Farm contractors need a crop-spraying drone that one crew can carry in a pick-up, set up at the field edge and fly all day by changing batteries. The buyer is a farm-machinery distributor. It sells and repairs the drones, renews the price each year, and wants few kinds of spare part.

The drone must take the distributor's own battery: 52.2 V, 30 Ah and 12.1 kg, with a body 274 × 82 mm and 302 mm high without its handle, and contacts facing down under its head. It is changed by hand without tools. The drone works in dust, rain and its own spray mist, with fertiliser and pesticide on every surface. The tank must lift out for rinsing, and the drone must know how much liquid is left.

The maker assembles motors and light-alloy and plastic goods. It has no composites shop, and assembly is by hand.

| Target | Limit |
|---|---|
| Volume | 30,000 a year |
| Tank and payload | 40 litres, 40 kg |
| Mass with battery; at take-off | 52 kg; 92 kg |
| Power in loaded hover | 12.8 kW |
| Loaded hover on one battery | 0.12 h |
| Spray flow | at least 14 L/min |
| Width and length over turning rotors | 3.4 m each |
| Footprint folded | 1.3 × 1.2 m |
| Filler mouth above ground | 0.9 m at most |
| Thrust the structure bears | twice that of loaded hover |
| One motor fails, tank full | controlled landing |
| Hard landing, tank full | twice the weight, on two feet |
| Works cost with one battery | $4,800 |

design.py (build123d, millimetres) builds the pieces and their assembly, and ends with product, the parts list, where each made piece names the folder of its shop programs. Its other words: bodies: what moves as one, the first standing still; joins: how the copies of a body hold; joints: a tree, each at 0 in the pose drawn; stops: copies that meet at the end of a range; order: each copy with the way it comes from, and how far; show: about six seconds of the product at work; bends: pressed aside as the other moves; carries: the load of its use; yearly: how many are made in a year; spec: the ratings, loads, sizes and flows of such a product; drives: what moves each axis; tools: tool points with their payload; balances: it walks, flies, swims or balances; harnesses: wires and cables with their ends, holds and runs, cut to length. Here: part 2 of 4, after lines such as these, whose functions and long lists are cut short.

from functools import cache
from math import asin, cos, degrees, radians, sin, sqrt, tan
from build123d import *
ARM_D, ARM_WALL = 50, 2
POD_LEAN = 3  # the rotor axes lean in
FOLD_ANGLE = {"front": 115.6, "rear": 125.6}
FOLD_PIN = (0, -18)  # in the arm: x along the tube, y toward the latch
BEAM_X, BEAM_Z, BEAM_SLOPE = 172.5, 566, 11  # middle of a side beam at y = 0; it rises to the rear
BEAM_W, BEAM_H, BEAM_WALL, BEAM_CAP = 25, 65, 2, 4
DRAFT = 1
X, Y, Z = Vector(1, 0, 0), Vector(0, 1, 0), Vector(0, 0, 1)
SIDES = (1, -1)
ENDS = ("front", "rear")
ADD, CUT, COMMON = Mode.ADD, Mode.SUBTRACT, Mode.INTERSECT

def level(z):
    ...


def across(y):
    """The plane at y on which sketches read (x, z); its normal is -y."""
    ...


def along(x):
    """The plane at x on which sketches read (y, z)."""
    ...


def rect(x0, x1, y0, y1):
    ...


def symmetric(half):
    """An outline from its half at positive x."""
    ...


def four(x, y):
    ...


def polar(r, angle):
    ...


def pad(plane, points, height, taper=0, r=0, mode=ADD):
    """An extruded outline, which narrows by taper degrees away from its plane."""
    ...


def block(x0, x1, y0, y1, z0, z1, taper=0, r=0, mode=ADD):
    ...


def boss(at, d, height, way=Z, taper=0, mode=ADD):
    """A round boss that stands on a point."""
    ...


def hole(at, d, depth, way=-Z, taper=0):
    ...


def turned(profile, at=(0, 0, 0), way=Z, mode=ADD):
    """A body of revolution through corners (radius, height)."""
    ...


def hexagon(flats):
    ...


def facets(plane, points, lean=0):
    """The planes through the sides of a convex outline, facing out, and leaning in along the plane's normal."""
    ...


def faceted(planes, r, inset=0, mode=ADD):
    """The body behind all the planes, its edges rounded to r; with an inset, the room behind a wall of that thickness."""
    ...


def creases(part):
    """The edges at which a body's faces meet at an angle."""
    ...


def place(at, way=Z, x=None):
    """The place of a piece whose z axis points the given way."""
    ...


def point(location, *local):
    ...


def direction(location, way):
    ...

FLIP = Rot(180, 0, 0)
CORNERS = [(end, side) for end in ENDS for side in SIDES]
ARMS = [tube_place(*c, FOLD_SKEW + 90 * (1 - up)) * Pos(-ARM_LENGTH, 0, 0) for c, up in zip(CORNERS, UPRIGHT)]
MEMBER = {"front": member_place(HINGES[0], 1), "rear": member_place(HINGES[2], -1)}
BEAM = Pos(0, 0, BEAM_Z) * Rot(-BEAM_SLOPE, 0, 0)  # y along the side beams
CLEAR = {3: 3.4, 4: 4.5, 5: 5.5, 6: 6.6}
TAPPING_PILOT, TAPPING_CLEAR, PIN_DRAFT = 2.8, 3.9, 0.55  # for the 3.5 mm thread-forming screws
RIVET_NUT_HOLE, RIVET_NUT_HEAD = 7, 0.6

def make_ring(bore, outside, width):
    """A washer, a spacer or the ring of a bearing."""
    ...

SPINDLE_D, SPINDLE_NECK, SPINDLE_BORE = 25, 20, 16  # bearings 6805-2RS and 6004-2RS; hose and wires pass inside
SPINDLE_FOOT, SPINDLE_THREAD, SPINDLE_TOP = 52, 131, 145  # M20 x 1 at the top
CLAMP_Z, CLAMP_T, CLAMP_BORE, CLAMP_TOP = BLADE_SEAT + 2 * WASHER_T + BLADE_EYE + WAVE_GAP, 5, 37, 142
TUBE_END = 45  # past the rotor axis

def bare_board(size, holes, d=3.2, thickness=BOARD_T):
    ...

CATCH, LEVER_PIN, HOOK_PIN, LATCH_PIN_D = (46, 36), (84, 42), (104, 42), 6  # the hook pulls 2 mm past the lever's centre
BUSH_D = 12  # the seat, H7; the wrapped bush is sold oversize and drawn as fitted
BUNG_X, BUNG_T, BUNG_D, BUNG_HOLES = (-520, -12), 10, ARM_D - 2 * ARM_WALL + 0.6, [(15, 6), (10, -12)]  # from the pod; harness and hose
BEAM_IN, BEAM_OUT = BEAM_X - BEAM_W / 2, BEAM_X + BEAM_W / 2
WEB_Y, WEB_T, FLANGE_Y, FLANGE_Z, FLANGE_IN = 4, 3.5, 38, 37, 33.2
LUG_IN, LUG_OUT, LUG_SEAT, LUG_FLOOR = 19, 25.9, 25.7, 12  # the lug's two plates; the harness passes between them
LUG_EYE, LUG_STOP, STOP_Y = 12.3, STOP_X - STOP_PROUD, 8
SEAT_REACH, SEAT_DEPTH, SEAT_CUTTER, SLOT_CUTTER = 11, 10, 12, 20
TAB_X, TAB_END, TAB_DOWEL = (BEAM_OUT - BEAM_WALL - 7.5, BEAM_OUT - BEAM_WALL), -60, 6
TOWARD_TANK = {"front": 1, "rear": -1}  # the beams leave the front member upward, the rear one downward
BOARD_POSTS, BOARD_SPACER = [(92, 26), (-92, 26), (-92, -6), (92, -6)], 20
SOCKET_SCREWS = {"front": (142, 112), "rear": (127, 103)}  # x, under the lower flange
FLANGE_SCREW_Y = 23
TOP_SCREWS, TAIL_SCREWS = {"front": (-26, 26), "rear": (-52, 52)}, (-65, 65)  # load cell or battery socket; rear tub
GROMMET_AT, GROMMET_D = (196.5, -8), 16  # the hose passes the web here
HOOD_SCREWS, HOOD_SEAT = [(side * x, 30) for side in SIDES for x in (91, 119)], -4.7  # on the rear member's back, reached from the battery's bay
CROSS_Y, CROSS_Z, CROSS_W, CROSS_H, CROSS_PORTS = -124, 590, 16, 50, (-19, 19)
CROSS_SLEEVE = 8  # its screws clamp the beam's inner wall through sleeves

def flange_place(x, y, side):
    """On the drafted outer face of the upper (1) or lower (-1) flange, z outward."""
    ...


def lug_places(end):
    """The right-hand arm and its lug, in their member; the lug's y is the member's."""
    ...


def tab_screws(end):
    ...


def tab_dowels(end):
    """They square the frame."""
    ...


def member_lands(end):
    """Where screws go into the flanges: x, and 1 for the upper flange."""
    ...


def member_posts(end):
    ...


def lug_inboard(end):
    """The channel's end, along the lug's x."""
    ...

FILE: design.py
def end_member(end, machined):
    """A forged channel across the body, with a hinge lug and a tab for the side beam at each end."""
    s, (arm, lug), inboard = TOWARD_TANK[end], lug_places(end), lug_inboard(end)
    stop = [(*tuple(point(lug.inverse() * arm, x, y, 0))[:2], r) for x, y, r in ((LUG_STOP, STOP_Y, 0), (LUG_STOP, 46, 8), (34, 46, 10))]
    plate = [(inboard - s * 5, WEB_Y), (-s * 13, WEB_Y), (-s * 11.5, -12, 10), (s * 11.7, -12, 10), (s * LUG_EYE, WEB_Y), *stop, (inboard - s * 5, FLANGE_Y - 1)]
    with BuildPart() as ear:
        wedge = [(-15, LUG_OUT - 0.4), (WEB_Y, LUG_OUT), (100, LUG_OUT - 1.8)]
        pad(along(-80), wedge + [(y, -z) for y, z in reversed(wedge)], 160)
        pad(level(-30), plate, 60, mode=COMMON)
    with BuildPart() as cuts:
        pad(across(LUG_FLOOR), rect(inboard, s * 70, -LUG_IN, LUG_IN), -90, r=SLOT_CUTTER / 2)
        boss((0, 0, -30), BUSH_D, 60)
        boss(point(lug.inverse() * arm, *CATCH, 0) - Z * 30, LATCH_PIN_D, 60)
        for side in SIDES:  # seats for the bushes' flanges
            with BuildSketch(across(SEAT_DEPTH)):
                with Locations((s * (40 - SEAT_REACH), side * (LUG_SEAT + SEAT_CUTTER / 2))):
                    SlotCenterToCenter(80, SEAT_CUTTER)
            extrude(amount=30)
    lands, posts = member_lands(end), member_posts(end)
    with BuildPart() as member:
        pad(across(WEB_Y), rect(-BEAM_OUT, BEAM_OUT, -FLANGE_Z, FLANGE_Z), WEB_Y - FLANGE_Y, DRAFT, 3)
        with BuildPart(mode=CUT) as hollow:  # its corners stay full, and lead the plates' forces into the flanges
            corner = [(136, FLANGE_IN, 20), (164, 17, 6), (TAB_X[0] + 1.5, 17, 5)]
            pad(across(FLANGE_Y), symmetric([(x, -z, r) for x, z, r in corner] + corner[::-1]), FLANGE_Y - WEB_Y - WEB_T, 3)
            fillet(hollow.edges().group_by(Axis.Y)[0], 3)
        for x, side in lands:  # thicken the flanges for their threads
            pad(across(WEB_Y + 1), rect(x - 6, x + 6, side * (FLANGE_IN - 5), side * (FLANGE_IN + 2)), -26, 3, 2)
        for x, z in posts:
            boss((x, WEB_Y + 1, z), 12, FLANGE_Y - WEB_Y - 1, Y, 3)
            if abs(z) > 20:  # joins the post to the flange beside it
                pad(across(WEB_Y + 1), rect(x - 5.5, x + 5.5, z, z / abs(z) * (FLANGE_Z - 1)), -32, 3)
        for side in SIDES:
            with BuildPart():
                pad(level(-40), [(side * x, y) for x, y in ((TAB_X[0], WEB_Y), (TAB_X[0] + 1.2, TAB_END), (TAB_X[1] + 0.8, TAB_END), (BEAM_OUT, WEB_Y))], 80)
                pad(along(-200), [(WEB_Y, -s * 26), (TAB_END, -s, 5), (TAB_END, s * 30.5, 5), (WEB_Y, s * 32)], 400, mode=COMMON)
            pad(across(WEB_Y), rect(side * (BEAM_IN + 0.5), side * (TAB_X[0] - 0.2), -15, 15), -7, 3, 3, CUT)  # the trunk harness comes through
        add([lug * ear.part, (lug * ear.part).mirror(Plane.YZ)])
        for x, z in HOOD_SCREWS * (end == "rear"):
            boss((x, WEB_Y, z), 13, WEB_Y - HOOD_SEAT, -Y, 3)
            if machined:
                hole((x, HOOD_SEAT, z), 5, 8, Y)
                hole((x, HOOD_SEAT, z), 4.2, 9.5, Y)
        if machined:
            add([lug * cuts.part, (lug * cuts.part).mirror(Plane.YZ)], mode=CUT)
            if end == "front":
                hole((CELL_LEAD, FLANGE_SCREW_Y, FLANGE_Z), LEAD_HOLE, 7)
            for x, z in posts:
                hole((x, FLANGE_Y, z), 4, 11, -Y)
                hole((x, FLANGE_Y, z), 3.3, 13, -Y)
            for x, side in lands:
                face = flange_place(x, FLANGE_SCREW_Y, side)
                hole(face.position, 5 if abs(x) > 100 else 4, 12, direction(face, -Z))
            for side in SIDES:
                block(side * TAB_X[1], side * (BEAM_OUT + 1), TAB_END, WEB_Y, -40, 40, mode=CUT)
                for y, z in tab_screws(end):
                    hole((side * BEAM_OUT, y, z), 6, 10, -X * side)
                for y, z in tab_dowels(end):
                    hole((side * BEAM_OUT, y, z), TAB_DOWEL, 10, -X * side)
                if end == "rear":
                    hole((side * GROMMET_AT[0], LUG_FLOOR, GROMMET_AT[1]), SLOT_CUTTER, LUG_FLOOR - WEB_Y - WEB_T, -Y)
                    hole((side * GROMMET_AT[0], WEB_Y, GROMMET_AT[1]), GROMMET_D, WEB_T, Y)
    return member.part


@cache
def make_front_member(machined=True):
    return end_member("front", machined)


@cache
def make_rear_member(machined=True):
    return end_member("rear", machined)


CRADLE_REACH, CRADLE_X, CRADLE_W, CRADLE_FOOT = {"front": 160, "rear": 158}, 248, 24, 5
CRADLE_SCREWS = (-46, -86)  # from the tube toward the beam
CRADLE_SEAT, NUT_RECESS = BEAM_OUT - CRADLE_X, 9.5
CRADLE_CHANNEL = rect(-8.6, 8.6, -100, -32)  # between the two ribs of its foot
CRADLE_POCKETS = [[(-59, -28.4), (-38, -28), (-17, -20.8), (-17, -12), (-53.3, -12), (-59, -19)],
                  [(-50.8, -9), (-20, -9), (-20, 9), (-30, 16)],
                  [(-19, 13), (2.2, 20), (2.2, 32.6), (-13, 31.5), (-19, 27.5), (-27, 19)], [(11.3, 30.2), (17.5, 31.4), (17.5, 33.7), (11.3, 33.3)]]
CRADLE_MOUTH = Rot(0, -6, 0)  # the way the tube swings in
CRADLE_CATCH, CATCH_CORD = point(CRADLE_MOUTH, 10, 0, ARM_D / 2 + 1.5), 6  # a rubber cord, which the tube snaps past


def cradle_place(k):
    """On the axis of the folded tube: x outward, z away from the beam."""
    end, side = CORNERS[k]
    folded = ARMS[k] * Pos(*FOLD_PIN) * Rot(0, 0, -FOLD_ANGLE[end]) * Pos(*FOLD_PIN).inverse()
    at, tube = point(folded, CRADLE_REACH[end], 0, 0), direction(folded, X)
    return place((side * CRADLE_X, at.Y, at.Z), X.cross(tube), X * side)


CRADLES = [cradle_place(k) for k in range(4)]


@cache
def make_arm_cradle(machined=True):
    """A ribbed fork that takes the folded tube."""
    foot, r = CRADLE_SEAT, ARM_D / 2
    with BuildPart() as cradle:
        for side in SIDES:
            edge = [(foot, -94), (foot + CRADLE_FOOT + 2, -94), (foot + 25, -31.3), (-16.5, -24), (-6.5, -30.1, 28), (15.5, -27.8), (24, -29.1, 1), (24, 36, 1),
                    (-16, 35, 20), (-38, 12, 20), (foot, -18)]
            pad(across(0), edge, side * CRADLE_W / 2, 0.6)
        for side in SIDES:
            mouth = [(-r, -r - 0.2, r - 0.5), (14, -r - 0.2), (34, -r - 6), (34, r + 6), (14, r + 0.2), (-r, r + 0.2, r - 0.5)]
            pad(Plane(CRADLE_MOUTH * across(0).location), mouth, side * 13, -7, mode=CUT)
            with BuildPart(mode=CUT):
                for pocket in CRADLE_POCKETS:
                    pad(across(side * CRADLE_W / 2), pocket, side * 10.5, DRAFT, 1)
                hole((0, 0, 0), ARM_D + 6.6, CRADLE_W / 2, Y * side, DRAFT)
            hole(CRADLE_CATCH, CATCH_CORD, 13, Y * side, -0.6)
        pad(along(foot + CRADLE_FOOT), CRADLE_CHANNEL, 21, -DRAFT, mode=CUT)
        if machined:
            for z in CRADLE_SCREWS:
                hole((foot, 0, z), CLEAR[5], CRADLE_FOOT, X)
                hole((foot, 0, z), NUT_RECESS, 3, X, 45)
    return cradle.part


CELL_Y, CELL_SCREWS, CELL_EAR, CELL_H, CELL_BALL, CELL_PAD = -52, (-26, 26), 5, 9, 6, 9
SEAT_FLOOR, SEAT_RIM, SEAT_POCKET = 2, 4, (20, 9.5)  # the tank's seats take the pads with 0.5 mm of play
CELL_LEAD, LEAD_HOLE, SPRAY_HOLE, SPRAY_HOLE_AT = 10, 8, 16, Vector(-2, -40, -BEAM_H / 2)  # ways for cables
CELLS = [*[BEAM * Pos(side * BEAM_X, CELL_Y, BEAM_H / 2) * Rot(0, 0, 90) for side in SIDES], MEMBER["front"] * flange_place(0, FLANGE_SCREW_Y, 1)]
GUIDE_SCREWS, GUIDE_FLOOR = [(-160, 577), (-160, 618), (-212, 587), (-212, 628)], 4
BEAM_ROOM = rect(BEAM_WALL - BEAM_W / 2, BEAM_W / 2 - BEAM_WALL, BEAM_CAP - BEAM_H / 2, BEAM_H / 2 - BEAM_CAP)


def beam_place(side):
    return BEAM * Pos(side * BEAM_X, 0, 0)


def beam_end(end):
    """The web of an end member, as the beams see it."""
    web = BEAM.inverse() * MEMBER[end]
    return Plane(point(web, 0, WEB_Y, 0), z_dir=direction(web, Y))


def beam_holes(side):
    """Mouth, way, diameter and depth of each hole in a side beam."""
    own, wall = beam_place(side).inverse(), BEAM_WALL + 0.5

    def on_face(p, face):
        return Vector(side * face * BEAM_W / 2, *tuple(point(own, *p))[1:])

    holes = [(on_face(point(MEMBER[end], 0, y, z), 1), -X * side, CLEAR[6], wall) for end in ENDS for y, z in tab_screws(end)]
    holes += [(on_face(point(MEMBER[end], 0, y, z), 1), -X * side, TAB_DOWEL, wall) for end in ENDS for y, z in tab_dowels(end)]
    holes += [(on_face(point(CRADLES[k], 0, 0, z), 1), -X * side, RIVET_NUT_HOLE, wall) for k in (0, 2) for z in CRADLE_SCREWS]
    holes += [(on_face((0, CROSS_Y, CROSS_Z + z), 1), -X * side, d, depth) for z in CROSS_PORTS for d, depth in ((CLEAR[5], BEAM_W), (CROSS_SLEEVE + 0.5, wall))]
    holes += [(on_face((0, y, z), -1), X * side, RIVET_NUT_HOLE, wall) for y, z in GUIDE_SCREWS]
    holes += [(Vector(0, CELL_Y + y, BEAM_H / 2), -Z, 4, BEAM_CAP) for y in CELL_SCREWS] + [(Vector(0, CELL_Y + CELL_LEAD, BEAM_H / 2), -Z, LEAD_HOLE, BEAM_CAP)]
    return holes + [(SPRAY_HOLE_AT, Z, SPRAY_HOLE, BEAM_CAP)] * (side < 0)


def side_beam(side):
    with BuildPart() as beam:
        pad(across(400), rect(-BEAM_W / 2, BEAM_W / 2, -BEAM_H / 2, BEAM_H / 2), 800, r=2)
        pad(across(400), BEAM_ROOM, 800, mode=CUT)
        for end in ENDS:
            split(bisect_by=beam_end(end), keep=Keep.BOTTOM)
        for at, way, d, depth in beam_holes(side):
            hole(at, d, depth, way)
    return beam.part


@cache
def make_right_beam():
    return side_beam(1)


@cache
def make_left_beam():
    return side_beam(-1)


BEAM_BUNG_Y, TRUNK_Z = 30, (16, -16)
BEAM_BUNG, BEAM_BUNG_HOLES = four(BEAM_W / 2 - BEAM_WALL + 0.3, BEAM_H / 2 - BEAM_CAP + 0.3), [(16, 0), *[(6.5, z) for z in TRUNK_Z]]


@cache
def make_beam_bung():
    """Holds the two heavy leads apart inside a side beam; the light ones pass between them. It is drawn in with them."""
    with BuildPart() as bung:
        pad(level(-BUNG_T / 2), BEAM_BUNG, BUNG_T, r=2)
        for d, y in BEAM_BUNG_HOLES:
            hole((0, y, BUNG_T / 2), d, BUNG_T)
    return bung.part


METER_SCREWS = (-40, 40)


def cross_section():
    with BuildSketch() as section:
        RectangleRounded(CROSS_W, CROSS_H, 2)
        RectangleRounded(CROSS_W - 7, 27, 1, mode=CUT)
        with Locations([(0, z) for z in CROSS_PORTS]):
            Circle(2.1, mode=CUT)
    return section.sketch


@cache
def make_middle_member():
    """An extrusion with two screw ports, between tank and battery."""
    with BuildPart() as member:
        extrude(along(-BEAM_IN) * cross_section(), 2 * BEAM_IN)
        for side in SIDES:
            for z in CROSS_PORTS:
                hole((side * BEAM_IN, 0, z), 5, 14, -X * side)
        for x in METER_SCREWS:
            hole((x, CROSS_W / 2, -6), TAPPING_PILOT, 4, -Y)
    return member.part


@cache
def make_load_cell():
    with BuildPart() as cell:
        block(-31, 31, -11, 11, 0, CELL_EAR, r=4)
        block(-18, 18, -11, 11, 0, CELL_H, r=2)
        with Locations((0, 0, CELL_H)):
            Sphere(CELL_BALL)
        for x in CELL_SCREWS:
            hole((x, 0, CELL_EAR), CLEAR[4], CELL_EAR)
    return cell.part


@cache
def make_cell_pad():
    """Swivels on the load cell's ball, from its middle, and spreads the load on the tank's wall."""
    with BuildPart() as cap:
        pad(across(9), symmetric([(8, 3), (19.5, 6), (19.5, CELL_PAD)]), 18)
        Sphere(CELL_BALL, mode=CUT)
    return cap.part


# ---------------------------------------------------------------- landing gear; a loop is flat, and leans in at the top
LEG_D, LEG_WALL, LEG_BEND_R, LEG_LEAN, LEG_TRACK = 25, 2, 50, 7.1, 465
FOOT_H = 17
LOOP_PATH = [(307, 467), (372, 149), (328, FOOT_H), (237, FOOT_H), (124, 102), (-188, 102), (-308, FOOT_H), (-402, FOOT_H), (-428, 125), (-270, 568)]
FOOT_Y, FOOT_W = (276, -344), 28
SOCKET_DEPTH, SOCKET_PLATE, LEG_BOLT = {"front": 60, "rear": 40}, 8, 28
BAR_D, BAR_WALL, BAR_HEIGHT = 20, 1.5, {"front": 277, "rear": 249}
TEE_LEAN, TEE_SCREWS, TEE_SEAT, TEE_FLOOR = 6.8, [(24, 19), (20, -19)], 4, 15.5
LOOPS = [Pos(side * LEG_TRACK / 2, 0, FOOT_H * (1 - cos(radians(LEG_LEAN)))) * Rot(0, -side * LEG_LEAN, 0) for side in SIDES]


def leg_top(end):
    """The end of the loop's tube, z down along the leg."""
    top, knee = (Vector(0, *p) for p in (LOOP_PATH[:2] if end == "front" else LOOP_PATH[:-3:-1]))
    return place(top, knee - top, X)


LEGS = [LOOPS[side < 0] * leg_top(end) for end, side in CORNERS]


def tee_place(k):
    """Where a crossbar meets a leg: x along the bar, y up."""
    end, side = CORNERS[k]
    top = leg_top(end)
    at = point(LEGS[k], 0, 0, (BAR_HEIGHT[end] - top.position.Z) / direction(top, Z).Z)
    return place(at, (X * side).cross(direction(LEGS[k], Z)), -X * side)


TEES = [tee_place(k) for k in range(4)]
BAR_AT = {end: tee.position for end, tee in zip(ENDS, TEES[::2])}
BAR_HALF = {end: round(at.X - TEE_FLOOR - 0.05, 1) for end, at in BAR_AT.items()}


@cache
def make_landing_loop():
    with BuildPart() as loop:
        with BuildLine(Plane.YZ):
            FilletPolyline(*LOOP_PATH, radius=LEG_BEND_R)
        with BuildSketch(Plane(leg_top("front"))):
            Circle(LEG_D / 2)
            Circle(LEG_D / 2 - LEG_WALL, mode=CUT)
        sweep()
        for end in ENDS:
            hole(point(leg_top(end), 0, -15, LEG_BOLT), CLEAR[5], 30, direction(leg_top(end), Y))
    return loop.part


def socket_seat(k, x):
    """A point of the member's underside, as the leg's socket sees it; z points down."""
    end, side = CORNERS[k]
    return LEGS[k].inverse() * MEMBER[end] * flange_place(side * TOWARD_TANK[end] * x, FLANGE_SCREW_Y, -1)


def socket_reach(k):
    """How far the socket's flange reaches inboard, and the line of its screws."""
    end, side = CORNERS[k]
    last = socket_seat(k, SOCKET_SCREWS[end][1]).position
    return round(last.X - side * 9), round(last.Y)


@cache
def make_leg_socket(k, machined=True):
    """A cup for the leg, with a flange that is screwed up against the end member."""
    end, side = CORNERS[k]
    seat, depth, (reach, row) = Plane(socket_seat(k, 0)), SOCKET_DEPTH[end], socket_reach(k)
    with BuildPart() as socket:
        block(reach, side * 10, min(row, 0) - 13, max(row, 0) + 13, -40, 40, 0.55, 5)
        split(bisect_by=seat.offset(SOCKET_PLATE), keep=Keep.BOTTOM)
        boss((0, 0, -40), 35.5, depth + 40, taper=DRAFT)
        with BuildPart():  # gusset
            rib = row + (8.5 if row < 0 else -8.5)
            block(reach, 0, rib - 2.5, rib + 2.5, -40, depth, 0.7)
            pad(across(50), [(reach + side * 2, -40), (reach + side * 3, -18), (0, depth - 2), (0, -40)], 100, mode=COMMON)
        split(bisect_by=seat, keep=Keep.TOP)
        hole((0, 0, depth), LEG_D - 0.5, depth, taper=DRAFT)
        hole((0, 0, 0), LEG_D - 2 * LEG_WALL, 40, taper=DRAFT)
        if machined:
            hole((0, 0, depth), LEG_D + 0.1, depth)
            hole((0, -20, LEG_BOLT), CLEAR[5], 40, Y)
            for x in SOCKET_SCREWS[end]:
                hole(socket_seat(k, x).position, CLEAR[5], SOCKET_PLATE, seat.z_dir)
    return socket.part


def make_front_right_socket():
    return make_leg_socket(0)


def make_front_left_socket():
    return make_leg_socket(1)


def make_rear_right_socket():
    return make_leg_socket(2)


def make_rear_left_socket():
    return make_leg_socket(3)


def crossbar(end):
    with BuildPart() as bar:
        turned(rect(BAR_D / 2 - BAR_WALL, BAR_D / 2, -BAR_HALF[end], BAR_HALF[end]), way=X)
    return bar.part


@cache
def make_front_crossbar():
    return crossbar("front")


@cache
def make_rear_crossbar():
    return crossbar("rear")


def tee_half(side, boss_h, screw_hole):
    """Half of a clamp round leg and crossbar; 0.6 mm stays open between the halves."""
    leg = Vector(*polar(1, 90 - TEE_LEAN))
    with BuildPart() as half:
        turned([(0, -31), (LEG_D / 2 + 3, -30), (LEG_D / 2 + 3, 30), (0, 31)], way=leg)
        turned([(0, 0), (BAR_D / 2 + 3, 0), (BAR_D / 2 + 3, 48), (0, 49)], way=X)
        pad(Plane.XY, [(0, -27), (23, -27, 4), (43, -9), (43, 9), (27, 27, 4), (6, 27)], side * 3.3, 3)
        for x, y in TEE_SCREWS:
            boss((x, y, 0), 8.5, boss_h, Z * side, DRAFT)
        block(-50, 60, -50, 50, side * 0.3, -side * 30, mode=CUT)
        hole(leg * -40, LEG_D + 0.06, 80, leg)
        turned([(0, TEE_FLOOR - 0.4), (BAR_D / 2, TEE_FLOOR), (BAR_D / 2, 60), (0, 60)], way=X, mode=CUT)
        for x, y in TEE_SCREWS:
            hole((x, y, 0), screw_hole + 0.1, boss_h, Z * side, PIN_DRAFT)
    return half.part


@cache
def make_tee_clamp():
    return tee_half(-1, 10, TAPPING_PILOT)


@cache
def make_tee_cap():
    return tee_half(1, TEE_SEAT, TAPPING_CLEAR)


@cache
def make_foot():
    """A slit rubber sleeve with a thick sole."""
    with BuildPart() as foot:
        boss((0, -1, 0), 2 * FOOT_H - 2, FOOT_W)
        block(-4.5, 4.5, 10, 22, 0, FOOT_W, r=2)
        hole((0, 0, 0), LEG_D - 0.4, FOOT_W, Z)
        block(-1.2, 1.2, 10, 23, 0, FOOT_W, mode=CUT)
    return foot.part


# ---------------------------------------------------------------- radars; z from the base along the drum
RADAR_D, RADAR_BASE, RADAR_H, RADAR_SCREWS = 102, 22, 144, [polar(41, a) for a in (45, 135, 225, 315)]
REAR_RADAR_X, REAR_RADAR_DROP = -76, 87
RADAR_CLAMPS, RADAR_CLAMP_SCREWS = (-64, 64), (-17, 17)
RADAR_MOUNT = Pos(0, BAR_AT["rear"].Y, BAR_AT["rear"].Z)
REAR_RADAR = RADAR_MOUNT * place((REAR_RADAR_X, 0, -REAR_RADAR_DROP), X, Y) * Rot(0.6, 0, 0)


@cache
def make_radar_base():
    with BuildPart() as base:
        turned([(0, -34), (24, -34, 4), (27, 0), (RADAR_D / 2 + 1, 0, 1), (RADAR_D / 2 + 1, RADAR_BASE), (0, RADAR_BASE)])
        turned(rect(RADAR_D / 2 - 1.5, RADAR_D / 2 + 2, 7, 14), mode=CUT)  # between the flange and the dome's ring
        turned(rect(20, 28, -30, -25))
        for k in range(-2, 3):
            block(7 * k - 1.2, 7 * k + 1.2, -13, 13, -34, -38)
        for x, y in RADAR_SCREWS:
            hole((x, y, 0), 4, 10, Z)
    return base.part


@cache
def make_radar_dome():
    with BuildPart() as dome:
        turned([(0, RADAR_BASE), (RADAR_D / 2, RADAR_BASE), (RADAR_D / 2 - 2.5, RADAR_H, 7), (0, RADAR_H)])
    return dome.part


@cache
def make_radar_bracket(machined=True):
    """Lies under the rear crossbar; the radar hangs on its yoke."""
    yoke = RADAR_MOUNT.inverse() * REAR_RADAR
    face = REAR_RADAR_X + (REAR_RADAR_DROP - 0.5) * tan(radians(0.6))
    with BuildPart() as bracket:
        block(face - 5, face, -45, 45, -0.5, -80, 0.6)
        pad(along(-100), symmetric([(42, 0), (40, -72), (27, -72), (14, -55)]), 50, mode=COMMON)
        turned([(0, face - 2), (13, face - 2), (13, 73), (0, 74)], way=X)
        with BuildPart():  # a rib from the yoke along the saddle
            block(face - 2, 60, -1.7, 1.7, -8, -33, DRAFT)
        for x in RADAR_CLAMPS:
            block(x - 7, x + 7, -23, 23, -0.5, -3.5, 3, 4)
            for y in RADAR_CLAMP_SCREWS:
                boss((x, y, -0.5), 8.5, 10, -Z, DRAFT)
                hole((x, y, 0), TAPPING_PILOT + 0.1, 11, taper=PIN_DRAFT)
        block(-100, 100, -50, 50, -0.5, 30, mode=CUT)
        hole((-100, 0, 0), BAR_D, 200, X)
        if machined:
            for x, y in RADAR_SCREWS[:2]:
                hole(point(yoke, x, y, 1), CLEAR[4], 7, direction(yoke, -Z))
    return bracket.part


@cache
def make_radar_strap():
    with BuildPart() as strap:
        turned([(0, -8.5), (13, -7.5), (13, 7.5), (0, 8.5)], way=X)
        block(-7, 7, -23, 23, 0, TEE_SEAT, 3, 4)
        block(-20, 20, -30, 30, 0.5, -20, mode=CUT)
        hole((-10, 0, 0), BAR_D, 20, X)
        for y in RADAR_CLAMP_SCREWS:
            hole((0, y, TEE_SEAT), TAPPING_CLEAR, TEE_SEAT)
    return strap.part


# ---------------------------------------------------------------- battery
BATTERY_Y, BATTERY_X, BATTERY_T, BATTERY_Z = -186, 137, 82, (388, 690)
BATTERY_SEAT, PLUG_Y = 662, -258
PLUG_NOSE, LATCH_HALF, LATCH_TOE, LATCH_TRAVEL = -20, 16, 3, 3.5  # from the contacts: the pack's sprung latch hooks under a catch on the socket
BOARD_Y, HEAVY_BOARD_T = FLANGE_Y + BOARD_SPACER, 2
SOCKET_PINS, SOCKET_PINS_AT, SOCKET_PIN_HOLE = [(side * (30 + 5.5 * k), y) for side in SIDES for k in sorted(range(-4, 5), key=abs) for y in (0, -5.5, 5.5)], 46, 3.2
POWER_BOARD, DISTRIBUTION_BOARD = (-100, 100, -28, 58), (-100, 100, -35, 45)


@cache
def make_battery():
    x, y, (low, top) = BATTERY_X, BATTERY_T / 2, BATTERY_Z
    plug = PLUG_Y - BATTERY_Y
    with BuildPart() as battery:
        flutes = [(k * 12 + dx, y - dy) for k in range(-10, 11) for dx, dy in ((-1.5, 0), (0, 1), (1.5, 0))]
        pad(level(low + 6), [(-x, y), *flutes, (x, y), (x, -y), *[(a, -b) for a, b in reversed(flutes)], (-x, -y)], BATTERY_SEAT - low - 6)
        block(-x - 1, x + 1, -y - 1, y + 1, low + 4, low + 16, r=3)
        for a, b in four(x - 8, y - 8):  # bumpers
            block(a - 10, a + 10, b - 10, b + 10, low, low + 26, r=4)
            block(a - 10, a + 10, b - 10, b + 10, 580, BATTERY_SEAT, r=4)  # runners: 0.6 mm of play in the guides, before the contacts meet
            block(a - 10, a + 10, b - 10, b + 10, 580, 566, 10, 4)
            block(a * 1.07 - 12, a * 1.07 + 12, b - 11, b + 11, BATTERY_SEAT, top, r=4)
        block(-x - 10, x + 10, -y - 2, y + 2, BATTERY_SEAT, top - 3, r=5)
        pad(level(BATTERY_SEAT), symmetric([(56, plug + PLUG_NOSE, 5), (66, -y)]), top - 3 - BATTERY_SEAT)
        block(-42, 42, plug - 10, plug + 10, BATTERY_SEAT, top - 8, mode=CUT)  # its contacts, which float
        block(-43.5, 43.5, plug - 11.5, plug + 11.5, BATTERY_SEAT, BATTERY_SEAT + 3, 30, mode=CUT)
        block(-LATCH_HALF - 0.2, LATCH_HALF + 0.2, plug + PLUG_NOSE, plug + PLUG_NOSE + 3.5 + LATCH_TRAVEL, BATTERY_SEAT, top, mode=CUT)  # the latch's way
        block(-34, 34, -38, -18, top - 3, top - 3.8, r=3, mode=CUT)  # panel with the button and four charge lamps
        boss((21, -28, top - 3.8), 12, 1.6)
        for k in range(4):
            block(8 * k - 24, 8 * k - 20, -32, -24, top - 3.8, top - 3.2)
        for side in SIDES:
            with BuildSketch(along(side * x)):  # cooling grille
                with Locations((0, 520)), GridLocations(24, 18, 2, 9):
                    Rectangle(19, 13)
            extrude(amount=-side * 4, mode=CUT)
            boss((side * x, 0, 502), 24, 4, -X * side)
            with BuildSketch(level(top - 3)):
                with Locations((side * 75, 28)), GridLocations(6, 1, 11, 1):
                    Rectangle(3, 22)
            extrude(amount=-2, mode=CUT)
        pad(across(10), symmetric([(122, top - 4), (60, top + 16, 60)]), 20)  # handle
        pad(across(11), symmetric([(104, top - 3), (59, top + 12, 56)]), 22, mode=CUT)
    return battery.part


@cache
def make_battery_latch():
    """From the foot of the pack's nose. The thumb draws it back as the hand takes the handle."""
    top = BATTERY_Z[1] - 3 - BATTERY_SEAT
    with BuildPart() as latch:
        side = [(3.5, 0.3), (3.5, top), (28, top), (28, top + 4, 1), (0, top + 6, 2), (0, 4), (-LATCH_TOE, 4), (-LATCH_TOE, 3), (-0.5, 0.3)]
        pad(along(-LATCH_HALF), side, 2 * LATCH_HALF)
    return latch.part


@cache
def make_battery_guide():
    """A ribbed channel on the beam's inner face: x across the battery, y up, z inward."""
    half, gap = BATTERY_T / 2 + 2.6, BEAM_IN - BATTERY_X - 2.6
    with BuildPart() as guide:
        block(-half - 3, half + 3, 566, BATTERY_SEAT + 0.15, 0, gap + 12, 0.7, 3)
        block(-half, half, 560, 670, gap + 12, gap, DRAFT, mode=CUT)
        for y0, y1 in ((569, 600), (603, 636), (639, BATTERY_SEAT - 3)):
            block(0.3 - half, half - 0.3, y0, y1, gap, GUIDE_FLOOR, DRAFT, 2, CUT)
        for y, z in GUIDE_SCREWS:
            for side in SIDES:
                hole((side * (y - BATTERY_Y), z, 0), CLEAR[5], GUIDE_FLOOR, Z)
                hole((side * (y - BATTERY_Y), z, 0), NUT_RECESS, RIVET_NUT_HEAD + 0.2, Z, 30)
    return guide.part

@cache
def make_battery_socket():
    """Blade contacts on the rear member; its pins are soldered into the power board."""
    seat, floor = flange_place(0, FLANGE_SCREW_Y, 1), MEMBER["rear"].inverse()
    with BuildPart() as socket:
        block(-60, 60, WEB_Y, BOARD_Y, 30, 70)
        split(bisect_by=Plane(seat), keep=Keep.TOP)
        split(bisect_by=Plane(floor * Pos(0, 0, BATTERY_SEAT)), keep=Keep.BOTTOM)
        for k in range(-6, 7):
            pad(Plane(floor * Pos(6.5 * k - 1, PLUG_Y, BATTERY_SEAT) * along(0).location), symmetric([(8.5, -1), (8.5, 14), (6.5, 17)]), 2)
        catch = [(-3.4, -3), (-3.4, 4.3), (-0.7, 4.3), (-0.7, 5.6), (-3.6, 9.6), (-7, 9.6), (-7, -3)]
        pad(Plane(floor * Pos(-LATCH_HALF, PLUG_Y + PLUG_NOSE, BATTERY_SEAT) * along(0).location), catch, 2 * LATCH_HALF)
        for x in TOP_SCREWS["rear"]:
            hole(point(seat, x, 0, 0), CLEAR[4], 30, direction(seat, Z))
            hole(point(seat, x, 0, CELL_EAR), 9, 30, direction(seat, Z))
        with BuildSketch(across(BOARD_Y)):
            with Locations([(x, SOCKET_PINS_AT + z) for x, z in SOCKET_PINS]):
                Rectangle(2, 2)
        extrude(amount=-4)
    return socket.part


@cache
def make_power_board():
    with BuildPart() as board:
        add(bare_board(POWER_BOARD, BOARD_POSTS, 4.3, HEAVY_BOARD_T))
        with Locations([(x, SOCKET_PINS_AT + y) for x, y in SOCKET_PINS]):
            Hole(SOCKET_PIN_HOLE / 2)
    return board.part


@cache
def make_distribution_board():
    return bare_board(DISTRIBUTION_BOARD, BOARD_POSTS, 4.3, HEAVY_BOARD_T)


UPRIGHT_BOARD = {end: MEMBER[end] * place((0, BOARD_Y, 0), Y, -X) for end in ENDS}


# ---------------------------------------------------------------- tank
TANK_WALL, TANK_R = 2.5, 14
NECK_AT, NECK_D, NECK_TOP = (-124, 56), 112, 792
NECK_THREAD, NECK_PITCH, NECK_THREAD_Z = 116, 5, (-18, -4)  # a buttress thread, moulded on neck and lid
TANK_SEAM = NECK_AT[1]
TANK_TOP, TANK_FLOOR = 748, 246
SUMP = Pos(0, TANK_SEAM, TANK_FLOOR) * Rot(-1.5, 0, 0) * Pos(0, -36, 0)  # under the outlet
OUTLET_D, SPIGOT_SEAL_Z = 20, -9
HOPPER_X, HOPPER_CROWN = 152, 0.07
SIDE_PANELS = [  # outline, depth at the seam, slope in y and z; they run out toward the corners
    ([(55.5, 508), (-40, 523), (-40, 328), (50, 345)], 4.8, -0.01, -0.002), ([(70, 502), (200, 505), (200, 360), (64, 364)], 5.8, 0.01, 0.018),
    ([(150, 512), (230, 514), (230, 350), (92, 354)], 10, 0.01, 0.018)]
GAUGE_AT = (-20, -51, 400)


def seat_plane(cell, lean):
    """The tank's underside over a load cell."""
    down = Vector(0, lean * sin(radians(1.2)), -cos(radians(1.2)))
    return Plane(point(cell, 0, 0, CELL_H) - down * (CELL_PAD + SEAT_FLOOR), x_dir=X if cell is CELLS[2] else down.cross(X), z_dir=down)


def drafted(half):
    """The facets of a front view, leaning in both ways from the tank's seam."""
    return facets(across(TANK_SEAM), symmetric(half), 1.2) + facets(across(TANK_SEAM), symmetric(half), -1.2)


@cache
def tank_body(inset=0):
    """The tank's outside; with its wall as inset, the liquid's room."""
    nose = seat_plane(CELLS[2], 1)
    tail = Plane((0, 2 * TANK_SEAM - nose.origin.Y, nose.origin.Z), z_dir=seat_plane(CELLS[2], -1).z_dir)
    shoulders = drafted([(94, 555), (208, 651), (208, 716), (188, TANK_TOP)]) + [nose, tail]
    shoulders += facets(Plane.YZ, [(-92, 500), (-92, 716), (-62, 750), (135, 750), (327, 635), (327, 500)])
    shoulders += facets(Plane.XY, symmetric([(165, -100), (215, -50), (215, 112), (125, 330)]))
    hopper = drafted([(100, 216), (HOPPER_X + 1, 277), (HOPPER_X + 1, 700)]) + [Plane(SUMP * FLIP)]
    hopper += [Plane((x, TANK_SEAM, 0), z_dir=(x / HOPPER_X, y, 0)) for x, y in four(HOPPER_X, HOPPER_CROWN)]
    hopper += facets(Plane.YZ, [(GAUGE_AT[1], 660), (GAUGE_AT[1], 305), (0, 222), (255, 332), (284, 385), (284, 600), (150, 660)])
    hopper += facets(Plane.XY, symmetric([(112, -60), (160, -14), (160, 160), (92, 295)]))
    neck = NECK_D / 2 - inset
    with BuildPart() as body:
        faceted(shoulders, TANK_R, inset)
        for side in SIDES:  # notches over the side load cells
            seat = seat_plane(CELLS[0], -1)
            walls = [Plane(seat.origin, z_dir=-seat.z_dir), Plane((side * 158, 0, 0), z_dir=(-side, 0.03, 0)), Plane((0, -8, 630), z_dir=(0, 1, 0.6))]
            faceted(walls, 6, -inset, CUT)
        saddle = [Plane((side * 40, TANK_SEAM, TANK_TOP - 20), z_dir=(side * 0.8, 0, -1)) for side in SIDES] + [Plane((0, 0, TANK_TOP - 20), z_dir=-Z)]
        faceted(saddle, 10, -inset, CUT)
        fillet(creases(body.part), 4 - inset)
        faceted(hopper, TANK_R, inset)
        boss((*NECK_AT, 720), 2 * neck, NECK_TOP + inset - 720)
        fillet([edge for edge in creases(body.part) if edge.center().Z < TANK_TOP + 1], 2 + inset)
        for side in SIDES:
            for panel, depth, *slope in SIDE_PANELS:
                floor = Plane((side * (HOPPER_X - depth), TANK_SEAM, 440), z_dir=-Vector(side, *slope))
                faceted([*facets(along(side * HOPPER_X), panel, -side * 52), floor, Plane((side * 160, 0, 0), z_dir=X * side)], 2, -inset, CUT)
        crest, (low, high) = NECK_THREAD / 2 - inset, NECK_THREAD_Z
        band = [(neck - 1, low - 3), (neck, low - 3), (crest, low + inset * 0.3), (crest, high - inset * 0.3), (neck, high + 3), (neck - 1, high + 3)]
        turned(band, (*NECK_AT, NECK_TOP))
    return body.part


@cache
def make_tank():
    with BuildPart() as tank:
        add(tank_body())
        add(tank_body(TANK_WALL), mode=CUT)
        hole(point(SUMP, 0, 0, -1), OUTLET_D, 6, direction(SUMP, Z))
    return tank.part


@cache
def make_tank_seat():
    """Welded under the tank in a jig, z downward. Its flared pocket drops over a load cell's pad, and keeps the tank clear of the frame."""
    x, y = SEAT_POCKET
    with BuildPart() as seat:
        block(-x - 2.9, x + 2.9, -y - 2.9, y + 2.9, SEAT_FLOOR + SEAT_RIM, 0, 16, 3)
        block(-x - 0.9, x + 0.9, -y - 0.9, y + 0.9, SEAT_FLOOR + SEAT_RIM, SEAT_FLOOR, 12, 1.4, CUT)
    return seat.part


LID_SEAL, SEAL_FOAM, VENT_D, VENT_TOP = 2, 3, 56, 16


@cache
def make_tank_lid():
    """A screw cap, from the neck's rim; the seal is pressed in behind its thread."""
    skirt, low = NECK_THREAD / 2, NECK_THREAD_Z[0]
    with BuildPart() as lid:
        turned([(VENT_D / 2 - 2.6, VENT_TOP), (VENT_D / 2 - 2.3, LID_SEAL), (skirt - 0.1, LID_SEAL), (skirt, NECK_THREAD_Z[1]), (skirt + 0.13, low), (skirt + 2.8, low), (skirt + 3, -12),
                (skirt + 8.4, -12), (skirt + 8.35, -9.5), (skirt + 3, -9.5), (skirt + 2.7, LID_SEAL + 2.6, 2), (VENT_D / 2 + 0.2, LID_SEAL + 2.6), (VENT_D / 2, VENT_TOP)])
        for angle in range(30, 360, 60):
            pad(Plane(Rot(0, 0, angle) * Pos(0, 0, LID_SEAL + 2)), rect(35, skirt, -1, 1), 5, 2)
        for angle in range(0, 360, 60):  # grips
            pad(Plane(Rot(0, 0, angle) * Pos(0, 0, -10)), rect(skirt + 2, skirt + 7, -1.2, 1.2), 12, 2)
    return lid.part


SEAL_RING = (NECK_D - 12, NECK_THREAD + 0.4)


@cache
def make_lid_seal():
    return make_ring(*SEAL_RING, SEAL_FOAM)


@cache
def make_vent_cap():
    """Spin-welded on the lid's dome. Air comes in by its six holes as fast as the pumps empty the tank."""
    r = VENT_D / 2
    with BuildPart() as cap:
        turned([(1.5, 0), (r, 0), (r + 0.17, -10), (r + 2.8, -10), (r + 2.5, 2.5, 2), (1.5, 2.5)])
        for angle in range(0, 360, 45):
            pad(Plane(Rot(0, 0, angle) * Pos(0, 0, -10)), rect(r + 1, r + 6, -1.5, 1.5), 11, 2)
        turned([(12, 2), (14.4, 2), (14.2, 8), (12.2, 8)])
        for angle in range(0, 360, 60):
            hole((*polar(6, angle), 2.5), 3.5, 2.5)
    return cap.part


@cache
def make_vent_valve():
    """An umbrella under the cap's holes: it lets air in and no liquid out."""
    with BuildPart() as valve:
        turned([(0, -2), (4, -1.6), (10, -0.6), (10, 0), (1.5, 0), (1.5, 2.5), (2, 2.6), (1, 5), (0, 5)])
    return valve.part


@cache
def make_level_gauge():
    with BuildPart() as gauge:
        pad(across(0), rect(-24, 24, -45, 45), 16, 4, 5)
    return gauge.part


# ---------------------------------------------------------------- pumps; z outboard along their axis, from the motor's flange
PUMP_AXIS, PUMP_X, CHEEK_X, CRADLE_T = (-69, -17), 78, 138, 3.5  # in the sump
PUMP_SCREWS, PUMP_FEET = [polar(31, a) for a in (45, 135, 225, 315)], [(0, 16), (0, -16)]
PUMP_OUTLET, PUMP_INLET, INLET_SEAL_Z = (52, 0, -12), -44, -38
PORT_AT, PORT_THREAD, PORT_DEPTH, PORT_CORE = (33, *PUMP_OUTLET[1:]), 10, 6.5, (8.4, 13)  # a hose connector is screwed in, M10 x 1
PUMPS = [SUMP * place((side * PUMP_X, *PUMP_AXIS), X * side, (0, -0.35, 1)) for side in SIDES]
HOSE_D, HOSE_BORE = 10, 8
TAIL_L, TAIL_BARB, TAIL_NIPPLE, TAIL_THREAD, TAIL_BORE = 16, 9, 8, 12, 6.4  # every hose ends on a barbed tail, under a union nut M12 x 1
GRIP = 0.09  # interference of plastics on steel
SHAFT_D, SHAFT_FLAT, IMPELLER_HUB = 6, 2.4, 4.5


def hose_tail(tip, way):
    """A barbed nipple with its nut's thread behind it; the hose comes against way."""
    r = HOSE_BORE / 2 + 0.15
    turned([(0, 0), (r, 0), (TAIL_BARB / 2, -3), (r, -3.4), (r, -TAIL_NIPPLE), (TAIL_THREAD / 2, -TAIL_NIPPLE - 0.5), (TAIL_THREAD / 2, -TAIL_L), (0, -TAIL_L)], tip, way)


@cache
def make_hose_nut():
    """From the tail's tip. Turned by hand, it pinches the hose on the barb."""
    with BuildPart() as nut:
        pad(Plane.XY, [polar(8.6 - 1.1 * (k % 2), k * 22.5) for k in range(16)], 2 - TAIL_L)
        hole((0, 0, 0), HOSE_D + 0.4, TAIL_L)
        hole((0, 0, -6), TAIL_THREAD, TAIL_L)
    return nut.part


@cache
def make_pump_cradle(machined=True):
    """Welded under the tank: the outlet's spigot, and a cheek for each pump."""
    y, z = PUMP_AXIS
    with BuildPart() as cradle:
        block(-CHEEK_X - 1, CHEEK_X + 1, -30, 28, 0, -CRADLE_T, 2)
        for side in SIDES:
            with BuildPart():
                for height in (18, -50):
                    block(side * CHEEK_X, side * (CHEEK_X + 4), -110, 40, 0, height, 0.6)
                pad(along(-200), [(34, 0), (-20, 9), (y + 8, 17, 6), (y - 18, 14, 6), (y - 29, 0), (y - 27, z - 16, 6), (y - 10, z - 30, 6), (-35, z - 28, 10), (25, -12, 5)], 400, mode=COMMON)
        for rib in (-22, 20):
            block(-CHEEK_X - 1, CHEEK_X + 1, rib - 1.3, rib + 1.3, -1, -9, DRAFT)
        boss((0, 0, -1), OUTLET_D + 6, 15, -Z, 0.6)
        hole((0, 0, 0), OUTLET_D, 17, taper=0.6)
        if machined:
            for pump in PUMPS:
                own = SUMP.inverse() * pump
                for a, b in PUMP_FEET:
                    hole(point(own, a, b, CHEEK_X - PUMP_X - 1), CLEAR[4], 7, direction(own, Z))
    return cradle.part


@cache
def make_suction_filter():
    """Takes the liquid from the outlet, through its strainer, to both pumps."""
    y, z = PUMP_AXIS
    low, reach = -30, PUMP_X + PUMP_INLET + 12
    with BuildPart() as tee:
        boss((0, 0, -4), 34, 44, -Z)
        boss((0, 0, low), 30, 100, -Y)
        boss((-reach, y, z), 32, 2 * reach, X)
        pad(Plane((0, -92, low), z_dir=-Y), [polar(22 - 3 * (k % 2), k * 22.5) for k in range(16)], 20)  # strainer's cap
        pad(level(-44), hexagon(30), -12)  # drain
        hole((0, 0, -1), OUTLET_D + 6.3, 15, taper=0.6)
        turned(rect(12, 14.45, SPIGOT_SEAL_Z - 1.4, SPIGOT_SEAL_Z + 1.4), mode=CUT)  # O-ring 25 x 2
        hole((0, 0, -4), OUTLET_D, 36)
        hole((0, 0, low), 18, 90, -Y)
        hole((-reach, y, z), 15, 2 * reach, X)
        for side in SIDES:
            hole((side * reach, y, z), 20.4, 12, -X * side, 0.6)
            turned(rect(9, 11.65, -1.4, 1.4), (side * (PUMP_X + INLET_SEAL_Z), y, z), X, CUT)  # O-ring 20 x 2
    return tee.part


@cache
def make_pump_volute(machined=True):
    with BuildPart() as volute:
        turned([(0, 0), (27, 0), (26.6, -22.5, 3), (10.25, -22.5, 1), (10, PUMP_INLET), (0, PUMP_INLET)])
        for x, y in PUMP_SCREWS:
            boss((x, y, 0), 11, 4, -Z, 2)
        boss(PORT_AT, 15, PORT_CORE[1], -X)
        with BuildPart(mode=CUT):
            turned([(0, 0), (24, 0), (23.7, -20, 1), (7.7, -20), (7.4, PUMP_INLET), (0, PUMP_INLET)])
            block(23, 30, -30, 30, -21, -6.5, DRAFT, mode=CUT)
        hole(PORT_AT, *PORT_CORE, -X, 0.6)
        if machined:
            hole(PORT_AT, PORT_THREAD, PORT_CORE[1], -X)
        for x, y in PUMP_SCREWS:
            hole((x, y, 0), CLEAR[3], 4)
    return volute.part


@cache
def make_hose_connector():
    """From its tip."""
    seat = PORT_AT[0] - PUMP_OUTLET[0]
    with BuildPart() as connector:
        hose_tail((0, 0, 0), Z)
        pad(level(seat), hexagon(14), -seat - TAIL_L)
        boss((0, 0, seat), PORT_THREAD, PORT_DEPTH, -Z)
        hole((0, 0, 0), TAIL_BORE, PORT_DEPTH - seat)
    return connector.part


def flatted_shaft(z, length, mode=ADD):
    with BuildPart() as shaft:
        boss((0, 0, z), SHAFT_D, length, -Z)
        block(SHAFT_FLAT, 5, -5, 5, z, z - length, mode=CUT)
    add(shaft.part, mode=mode)


@cache
def make_impeller():
    with BuildPart() as impeller:
        boss((0, 0, -7), 41, 2.2, -Z, 2)
        boss((0, 0, -7), 10.5, IMPELLER_HUB, -Z, DRAFT)
        for angle in range(0, 360, 60):
            pad(Plane(Rot(0, 0, angle) * Pos(0, 0, -9)), rect(7.5, 20, -1, 1), -10, DRAFT)
        flatted_shaft(-7, IMPELLER_HUB, CUT)
    return impeller.part


@cache
def make_pump_motor():
    """Its dry side drives the magnet rotor through a closed can. O-ring 44 x 2 in the spigot."""
    length = CHEEK_X - PUMP_X
    with BuildPart() as motor:
        turned([(11, -6), (23.2, -6), (23.8, -5.2), (23.8, -4.4), (22.35, -4.4), (22.35, -1.6), (23.8, -1.6), (23.8, 0), (27, 0), (27, 14), (24, 16), (24, 44), (27, 46),
                (27, length), (0, length), (0, 24), (11, 24)])
        for x, y in PUMP_SCREWS:
            boss((x, y, 0), 11, 8)
            hole((x, y, 0), 3, 8, Z)
        for x, y in PUMP_FEET:
            hole((x, y, length), 4, 10)
    return motor.part


@cache
def make_pump_rotor():
    with BuildPart() as rotor:
        boss((0, 0, 23.9), 21.9, 30.9, -Z)
        flatted_shaft(-7, IMPELLER_HUB - 0.2)
        boss((0, 0, -7), 4, IMPELLER_HUB + 5.5, -Z)
    return rotor.part


METER_AT, METER_INLETS, METER_INLET, METER_OUTLET = (0, CROSS_Y + CROSS_W / 2, CROSS_Z - 6), (35, -35), (4, -86), (72, 4, -52)


@cache
def make_flow_meter():
    with BuildPart() as meter:
        pad(across(0), rect(-50, 50, -30, 8), -3, r=4)
        block(-56, 56, -14, 18, -22, -70, r=6)
        for side, x in zip(SIDES, METER_INLETS):
            outlet = (side * METER_OUTLET[0], *METER_OUTLET[1:])
            hose_tail((x, *METER_INLET), -Z)
            hose_tail(outlet, X * side)
            hole((x, *METER_INLET), TAIL_BORE, 36, Z)
            hole(outlet, TAIL_BORE - 0.2, 38, -X * side)
        for x in METER_SCREWS:
            hole((x, 0, 0), TAPPING_CLEAR, 3, Y)
    return meter.part


@cache
def make_hose_grommet():
    r, mouth = GROMMET_D / 2, LUG_FLOOR - WEB_Y + 0.6
    with BuildPart() as grommet:
        turned([(6, -2, 0.8), (r - 0.3, -2), (r + 0.6, 0), (r, 0), (r, WEB_T), (r + 1.9, WEB_T), (r + 1.9, mouth), (r + 1.1, mouth), (6, WEB_T, 2)], way=Y)
    return grommet.part


# ---------------------------------------------------------------- spray lance, in its pod
PIPE_X, PIPE_TOP, VALVE_TOP = 2.6, -44, -210
U_HOLE, WIRE_HOLES = (0, -12), [(11, 5), (-11, 5)]  # in the tube's plug
U_TIP = TUBE_END - TAIL_L - 2
STEM_END, LANCE_TOP, LANCE_STEP, LANCE_FOOT, LANCE_HALF = -188, -168, -232, -318, 18
HEAD_X, DISC_Z, DISC_D = -85, -390, 78
LANCE_SCREWS = [(-25, -224), (-29, -262), (-44, -304)]
COLLAR_SCREWS, COLLAR_GAP = [(side * 19, -182) for side in SIDES], 0.3  # they draw the halves onto the stem's knurl
HEAD_NECK = 16  # a hexagon, which takes the atomizer's torque
HEAD_SOCKET_D, HEAD_SOCKET_H = (11, 7), 4
HEAD_SOCKETS = [Pos(2, y, LANCE_FOOT + 6) * Rot(0, 30, 0) for y in (-4.5, 6)]  # M8 for the supply and M5 for the valve, leaning along the lance
HEAD_INLET, HEAD_INLET_WAY, VALVE_OUTLET = Vector(HEAD_X + 44, 0, -360), Vector(1, 0, 0.9).normalized(), (PIPE_X, 0, -296)


@cache
def make_tube_plug():
    """Closes the tube's outer end and leads wires and pipe out; z along the tube."""
    bore = ARM_D / 2 - ARM_WALL
    with BuildPart() as plug:
        turned([(0, 0), (bore - 2, 0), (bore - 1.8, -7), (bore - 0.5, -7), (bore + 0.2, -6), (bore + 0.3, 0), (ARM_D / 2, 0), (ARM_D / 2 - 0.2, 2.5), (0, 2.5)])
        hole((*U_HOLE, 3), TAIL_THREAD - 0.4, 4)
        for x, y in WIRE_HOLES:
            hole((x, y, 3), 16, 4, taper=2)
    return plug.part


@cache
def make_u_piece():
    """Turns the liquid from the arm's hose down into the lower spindle."""
    tube = Rot(0, POD_LEAN, 0)
    tip, neck, turn = (point(tube, x, *U_HOLE) for x in (U_TIP, U_TIP + TAIL_L, TUBE_END + 18))
    with BuildPart() as pipe:
        boss((PIPE_X, 0, -33), 13, 16, -Z)
        hose_tail(tip, tip - turn)
        boss(neck, TAIL_THREAD, 6, turn - tip)
        for d, start, mode in ((HOSE_D, neck, ADD), (TAIL_BORE, tip, CUT)):
            with BuildLine():
                FilletPolyline(start, turn, (turn.X, 0, -39.5), (PIPE_X, 0, -39.5), radius=11)
            with BuildSketch(Plane(start, z_dir=turn - start)):
                Circle(d / 2)
            sweep(mode=mode)
        hole((PIPE_X, 0, -35), HOSE_BORE, 15)
        hole((PIPE_X, 0, PIPE_TOP), HOSE_D - GRIP, 6)
    return pipe.part


@cache
def make_down_pipe():
    with BuildPart() as pipe:
        turned(rect(HOSE_D / 2 - 0.5, HOSE_D / 2, VALVE_TOP - 6, PIPE_TOP))
    return pipe.part


STEM_TOP = -SPINDLE_THREAD - 2
STEM_R, STEM_FLATS, STEM_FLATS_Z = CLAMP_BORE / 2 - 0.5, 32, -157  # the blade clamp slides down over it when a blade is changed
STEM_PROFILE = [(15.5, STEM_TOP), (16, STEM_TOP - 0.5), (16, -144), (STEM_R - 1, -144), (STEM_R, -145), (STEM_R, -166), (STEM_R - 1, LANCE_TOP + 0.5), (13, LANCE_TOP + 0.5), (13, STEM_END)]
STEM_GROOVE = (11.5, -179, -175)


@cache
def make_lance_stem():
    """Screws onto the lower spindle, M20 x 1, and is tightened by its flats against the spindle's end; the lance is clamped on its knurled neck."""
    with BuildPart() as stem:
        turned([(SPINDLE_BORE / 2, STEM_END), (SPINDLE_BORE / 2, -SPINDLE_TOP), (SPINDLE_NECK / 2, -SPINDLE_TOP), (SPINDLE_NECK / 2, STEM_TOP), *STEM_PROFILE])
        turned(rect(STEM_GROOVE[0], 14, *STEM_GROOVE[1:]), mode=CUT)
        turned(rect(9, 10.2, -SPINDLE_TOP, 1.5 - SPINDLE_TOP), mode=CUT)
        for side in SIDES:
            block(-15, 15, side * STEM_FLATS / 2, side * 20, STEM_FLATS_Z, LANCE_TOP, mode=CUT)
    return stem.part


def lance_half(side, screwed_from):
    """Half of the hollow arm between stem and atomizer; it holds the valve too."""
    skin = [(19, -189, 3), (21, LANCE_STEP, 3), (-13, LANCE_STEP, 0), (-30, LANCE_FOOT, 5), (-108, LANCE_FOOT, 3), (-38, -203, 12), (-19, -189, 5)]
    room = [(16.6, -191.5, 1), (18.4, LANCE_STEP + 2.5, 1), (-15, LANCE_STEP + 2.5, 0), (-32, LANCE_FOOT + 2.5, 3), (-103.5, LANCE_FOOT + 2.5, 1.5), (-36.2, -204.8, 10), (-18.2, -191.5, 3)]
    with BuildPart() as half:
        pad(across(0), skin, -side * LANCE_HALF, 2)
        turned([(0, LANCE_TOP), (13, LANCE_TOP), (16, LANCE_TOP - 0.5), (16, -191), (0, -191)])
        for x, z in COLLAR_SCREWS:
            boss((x, 0, z), 9, 4 if screwed_from else 10, Y * side, DRAFT)
            hole((x, 0, z), TAPPING_CLEAR if screwed_from else TAPPING_PILOT + 0.1, 10, Y * side, PIN_DRAFT)
        block(-150, 50, side * COLLAR_GAP, -side * 30, -150, -330, mode=CUT)
        pad(across(0), room, -side * (LANCE_HALF - 2.5), 2, mode=CUT)
        r, low, high = STEM_GROOVE
        turned([(0, -160), (13, -160), (13, high - 0.1), (r + 0.2, high - 0.4), (r + 0.2, low + 0.4), (13, low + 0.1), (13, -193), (0, -193)], mode=CUT)
        hole((PIPE_X, 0, LANCE_STEP + 4), 16, 6)
        pad(Plane((HEAD_X, 0, LANCE_FOOT + 4)), hexagon(HEAD_NECK + 0.05), -6, mode=CUT)
        for x, z in LANCE_SCREWS:
            boss((x, side * (LANCE_HALF - 1), z), 12.4 if screwed_from else 8, LANCE_HALF - 1.1, -Y * side, DRAFT)
            if screwed_from:
                hole((x, side * LANCE_HALF, z), 8, LANCE_HALF - 3, -Y * side, DRAFT)
            hole((x, 0, z), TAPPING_CLEAR if screwed_from else TAPPING_PILOT + 0.1, LANCE_HALF - 2.5, Y * side, PIN_DRAFT)
    return half.part


@cache
def make_lance_shell():
    return lance_half(1, False)


@cache
def make_lance_cover():
    return lance_half(-1, True)


@cache
def make_spray_valve():
    end, grip = VALVE_OUTLET[2], (HOSE_D - GRIP) / 2
    with BuildPart() as valve:
        turned([(grip, VALVE_TOP), (13, VALVE_TOP), (13, LANCE_STEP + 3.2), (8, LANCE_STEP + 3.2), (8, LANCE_STEP - 1), (10.5, LANCE_STEP - 2), (10.5, -254), (8, -256), (8, end + TAIL_L),
                (0, end + TAIL_L), (0, VALVE_TOP - 6), (grip, VALVE_TOP - 6)])
        pad(level(-260), hexagon(21), -12)
        hose_tail((0, 0, end), -Z)
        hole((0, 0, VALVE_TOP), TAIL_BORE, VALVE_TOP - end)
    return valve.part


@cache
def make_atomizer_motor():
    """A sealed motor with its driver, its guard and the inlet that feeds the disc."""
    inlet = HEAD_INLET - Vector(HEAD_X, 0, 0)
    with BuildPart() as motor:
        turned([(0, LANCE_FOOT + 6), (11, LANCE_FOOT + 6), (11, LANCE_FOOT + 2.95), (7, LANCE_FOOT + 2.95), (7, LANCE_FOOT), (26, LANCE_FOOT, 2), (26, LANCE_FOOT - 9), (24, LANCE_FOOT - 10),
                (24, DISC_Z + 18), (DISC_D / 2 - 2, DISC_Z + 9), (DISC_D / 2 - 2, DISC_Z + 5), (15, DISC_Z + 5), (15, -330), (0, -330)])
        pad(level(LANCE_FOOT), hexagon(HEAD_NECK), 3.2)
        for seat, d in zip(HEAD_SOCKETS, HEAD_SOCKET_D):
            boss(seat.position, d, HEAD_SOCKET_H, direction(seat, Z))
        turned(rect(23.4, 25, DISC_Z + 44, DISC_Z + 45), mode=CUT)  # the case's seam
        for angle in (60, 120, 240, 300):  # lugs for its screws
            boss((*polar(25, angle), LANCE_FOOT - 1), 7, 14, -Z)
        hose_tail(inlet, HEAD_INLET_WAY)
        boss(inlet - HEAD_INLET_WAY * TAIL_L, TAIL_THREAD, 14, -HEAD_INLET_WAY)
        hole(inlet, TAIL_BORE, 28, -HEAD_INLET_WAY)
        hole((23, 0, DISC_Z), 7.5, 13, Z)
    return motor.part


@cache
def make_atomizer_rotor():
    with BuildPart() as rotor:
        boss((0, 0, -330.1), 29.9, -330.1 - DISC_Z - 4, -Z)
        flatted_shaft(DISC_Z + 4, 6.3)
        boss((0, 0, DISC_Z), 4, 12, -Z)
    return rotor.part


@cache
def make_atomizer_disc():
    """Its vanes fling the liquid off the rim."""
    with BuildPart() as disc:
        boss((0, 0, DISC_Z), DISC_D, 2.5, -Z, 3)
        boss((0, 0, DISC_Z), 11, 4, taper=2)
        for angle in range(0, 360, 15):
            pad(Plane(Rot(0, 0, angle) * Pos(0, 0, DISC_Z)), rect(27, DISC_D / 2 - 0.5, -0.7, 0.7), 3.5, 2)
        flatted_shaft(DISC_Z + 4, 7, CUT)
    return disc.part


# ---------------------------------------------------------------- nose
SHELL_WALL, SHELL_R = 2.5, 9
NOSE_SEAM, NOSE_FLOOR, NOSE_FRONT, RADAR_SEAT = 497, 415, 467, 606
NOSE_BACK = Plane(point(MEMBER["front"], 0, FLANGE_Y, 0), z_dir=direction(MEMBER["front"], -Y))
NOSE_PLAN = symmetric([(165, 331.5), (160, 432), (141, NOSE_FRONT)])
COWL_PLAN = [(120, 384), (193, 384), (191, 432), (150, 458), (120, 458)]
NOSE_EARS = [(side * 174, 447) for side in SIDES] + [(side * 167.5, 345) for side in SIDES]
EAR_SEAT = 3
FRONT_RADAR = Pos(0, 390, RADAR_SEAT)
EYE_X, EYE_Z, EYE_D, EYE_WALL = 47, 588, 14, 455
NOSE_DRAFT, GASKET_T, GASKET_GAP = 0.7, 4, 2.5
COVER_BOLTS, COVER_RIM, COVER_FACE = [(side * 126.5, 532) for side in SIDES], NOSE_FRONT + GASKET_GAP, 508
COVER_PIPS = [(side * 100, 554.5) for side in SIDES]  # the two bolts tip the cover over these, onto its gasket
GASKET_HOLES = [(8, spot) for spot in COVER_BOLTS] + [(4, spot) for spot in COVER_PIPS]
COVER_PILOT = 2.3  # for 2.9 mm thread-forming screws
LAMPS_AT = [(side * 88, 532) for side in SIDES]
TRAY_SCREWS, TRAY_T, TRAY_BOARD_Z = [(x, 402 + y) for x, y in four(112, 14)], 3, 423
AERIALS_AT, AERIAL_SEAT, CAMERA_AT = [(side * 112, 370) for side in SIDES], NOSE_FLOOR - 6, (0, 432, 372)
CAMERA_SCREWS, DOWN_EYE_SCREWS = [(side * 16, 432) for side in SIDES], [(side * 70, 436) for side in SIDES]
CABLE_HOLES = [(0, 432), (45, 436)]
TRAY_BOARDS = {"Spray board": (-74, 29), "Avionics board": (0, 41), "Radio board": (74, 29)}  # middle and half width
TRAY_BOARD_Y, TRAY_BOARD_HALF = 393, 29
DRAIN_D, TRAY_DRAINS = 5, [(side * 90, 419) for side in SIDES]
NOSE_STRIP, NOSE_STRIP_AT = (306, 13, 15), Pos(0, NOSE_PLAN[0][1], NOSE_SEAM) * Rot(-NOSE_DRAFT, 0, 0) * Pos(0, -13, 46)  # shuts the slot between hood and front member


@cache
def make_foam_strip(length, width, height):
    with BuildPart() as strip:
        block(-length / 2, length / 2, 0, width, 0, height)
    return strip.part


def shell(lumps, seam, side):
    """A moulded half on one side of its seam: the lumps, less the room inside them."""
    with BuildPart() as half:
        for inset, mode in ((0, ADD), (SHELL_WALL, CUT)):
            for planes in lumps:
                faceted(planes, SHELL_R, inset, mode)
        split(bisect_by=level(seam), keep=Keep.TOP if side > 0 else Keep.BOTTOM)
    add(half.part)


def ears(spots, seam, side):
    """Screw lugs outside the seam: the upper ones take the thread."""
    for x, y in spots:
        boss((x, y, seam), 9.5, 11 if side > 0 else EAR_SEAT, Z * side, 2)
        hole((x, y, seam), TAPPING_PILOT if side > 0 else TAPPING_CLEAR, 11 if side > 0 else EAR_SEAT, Z * side)
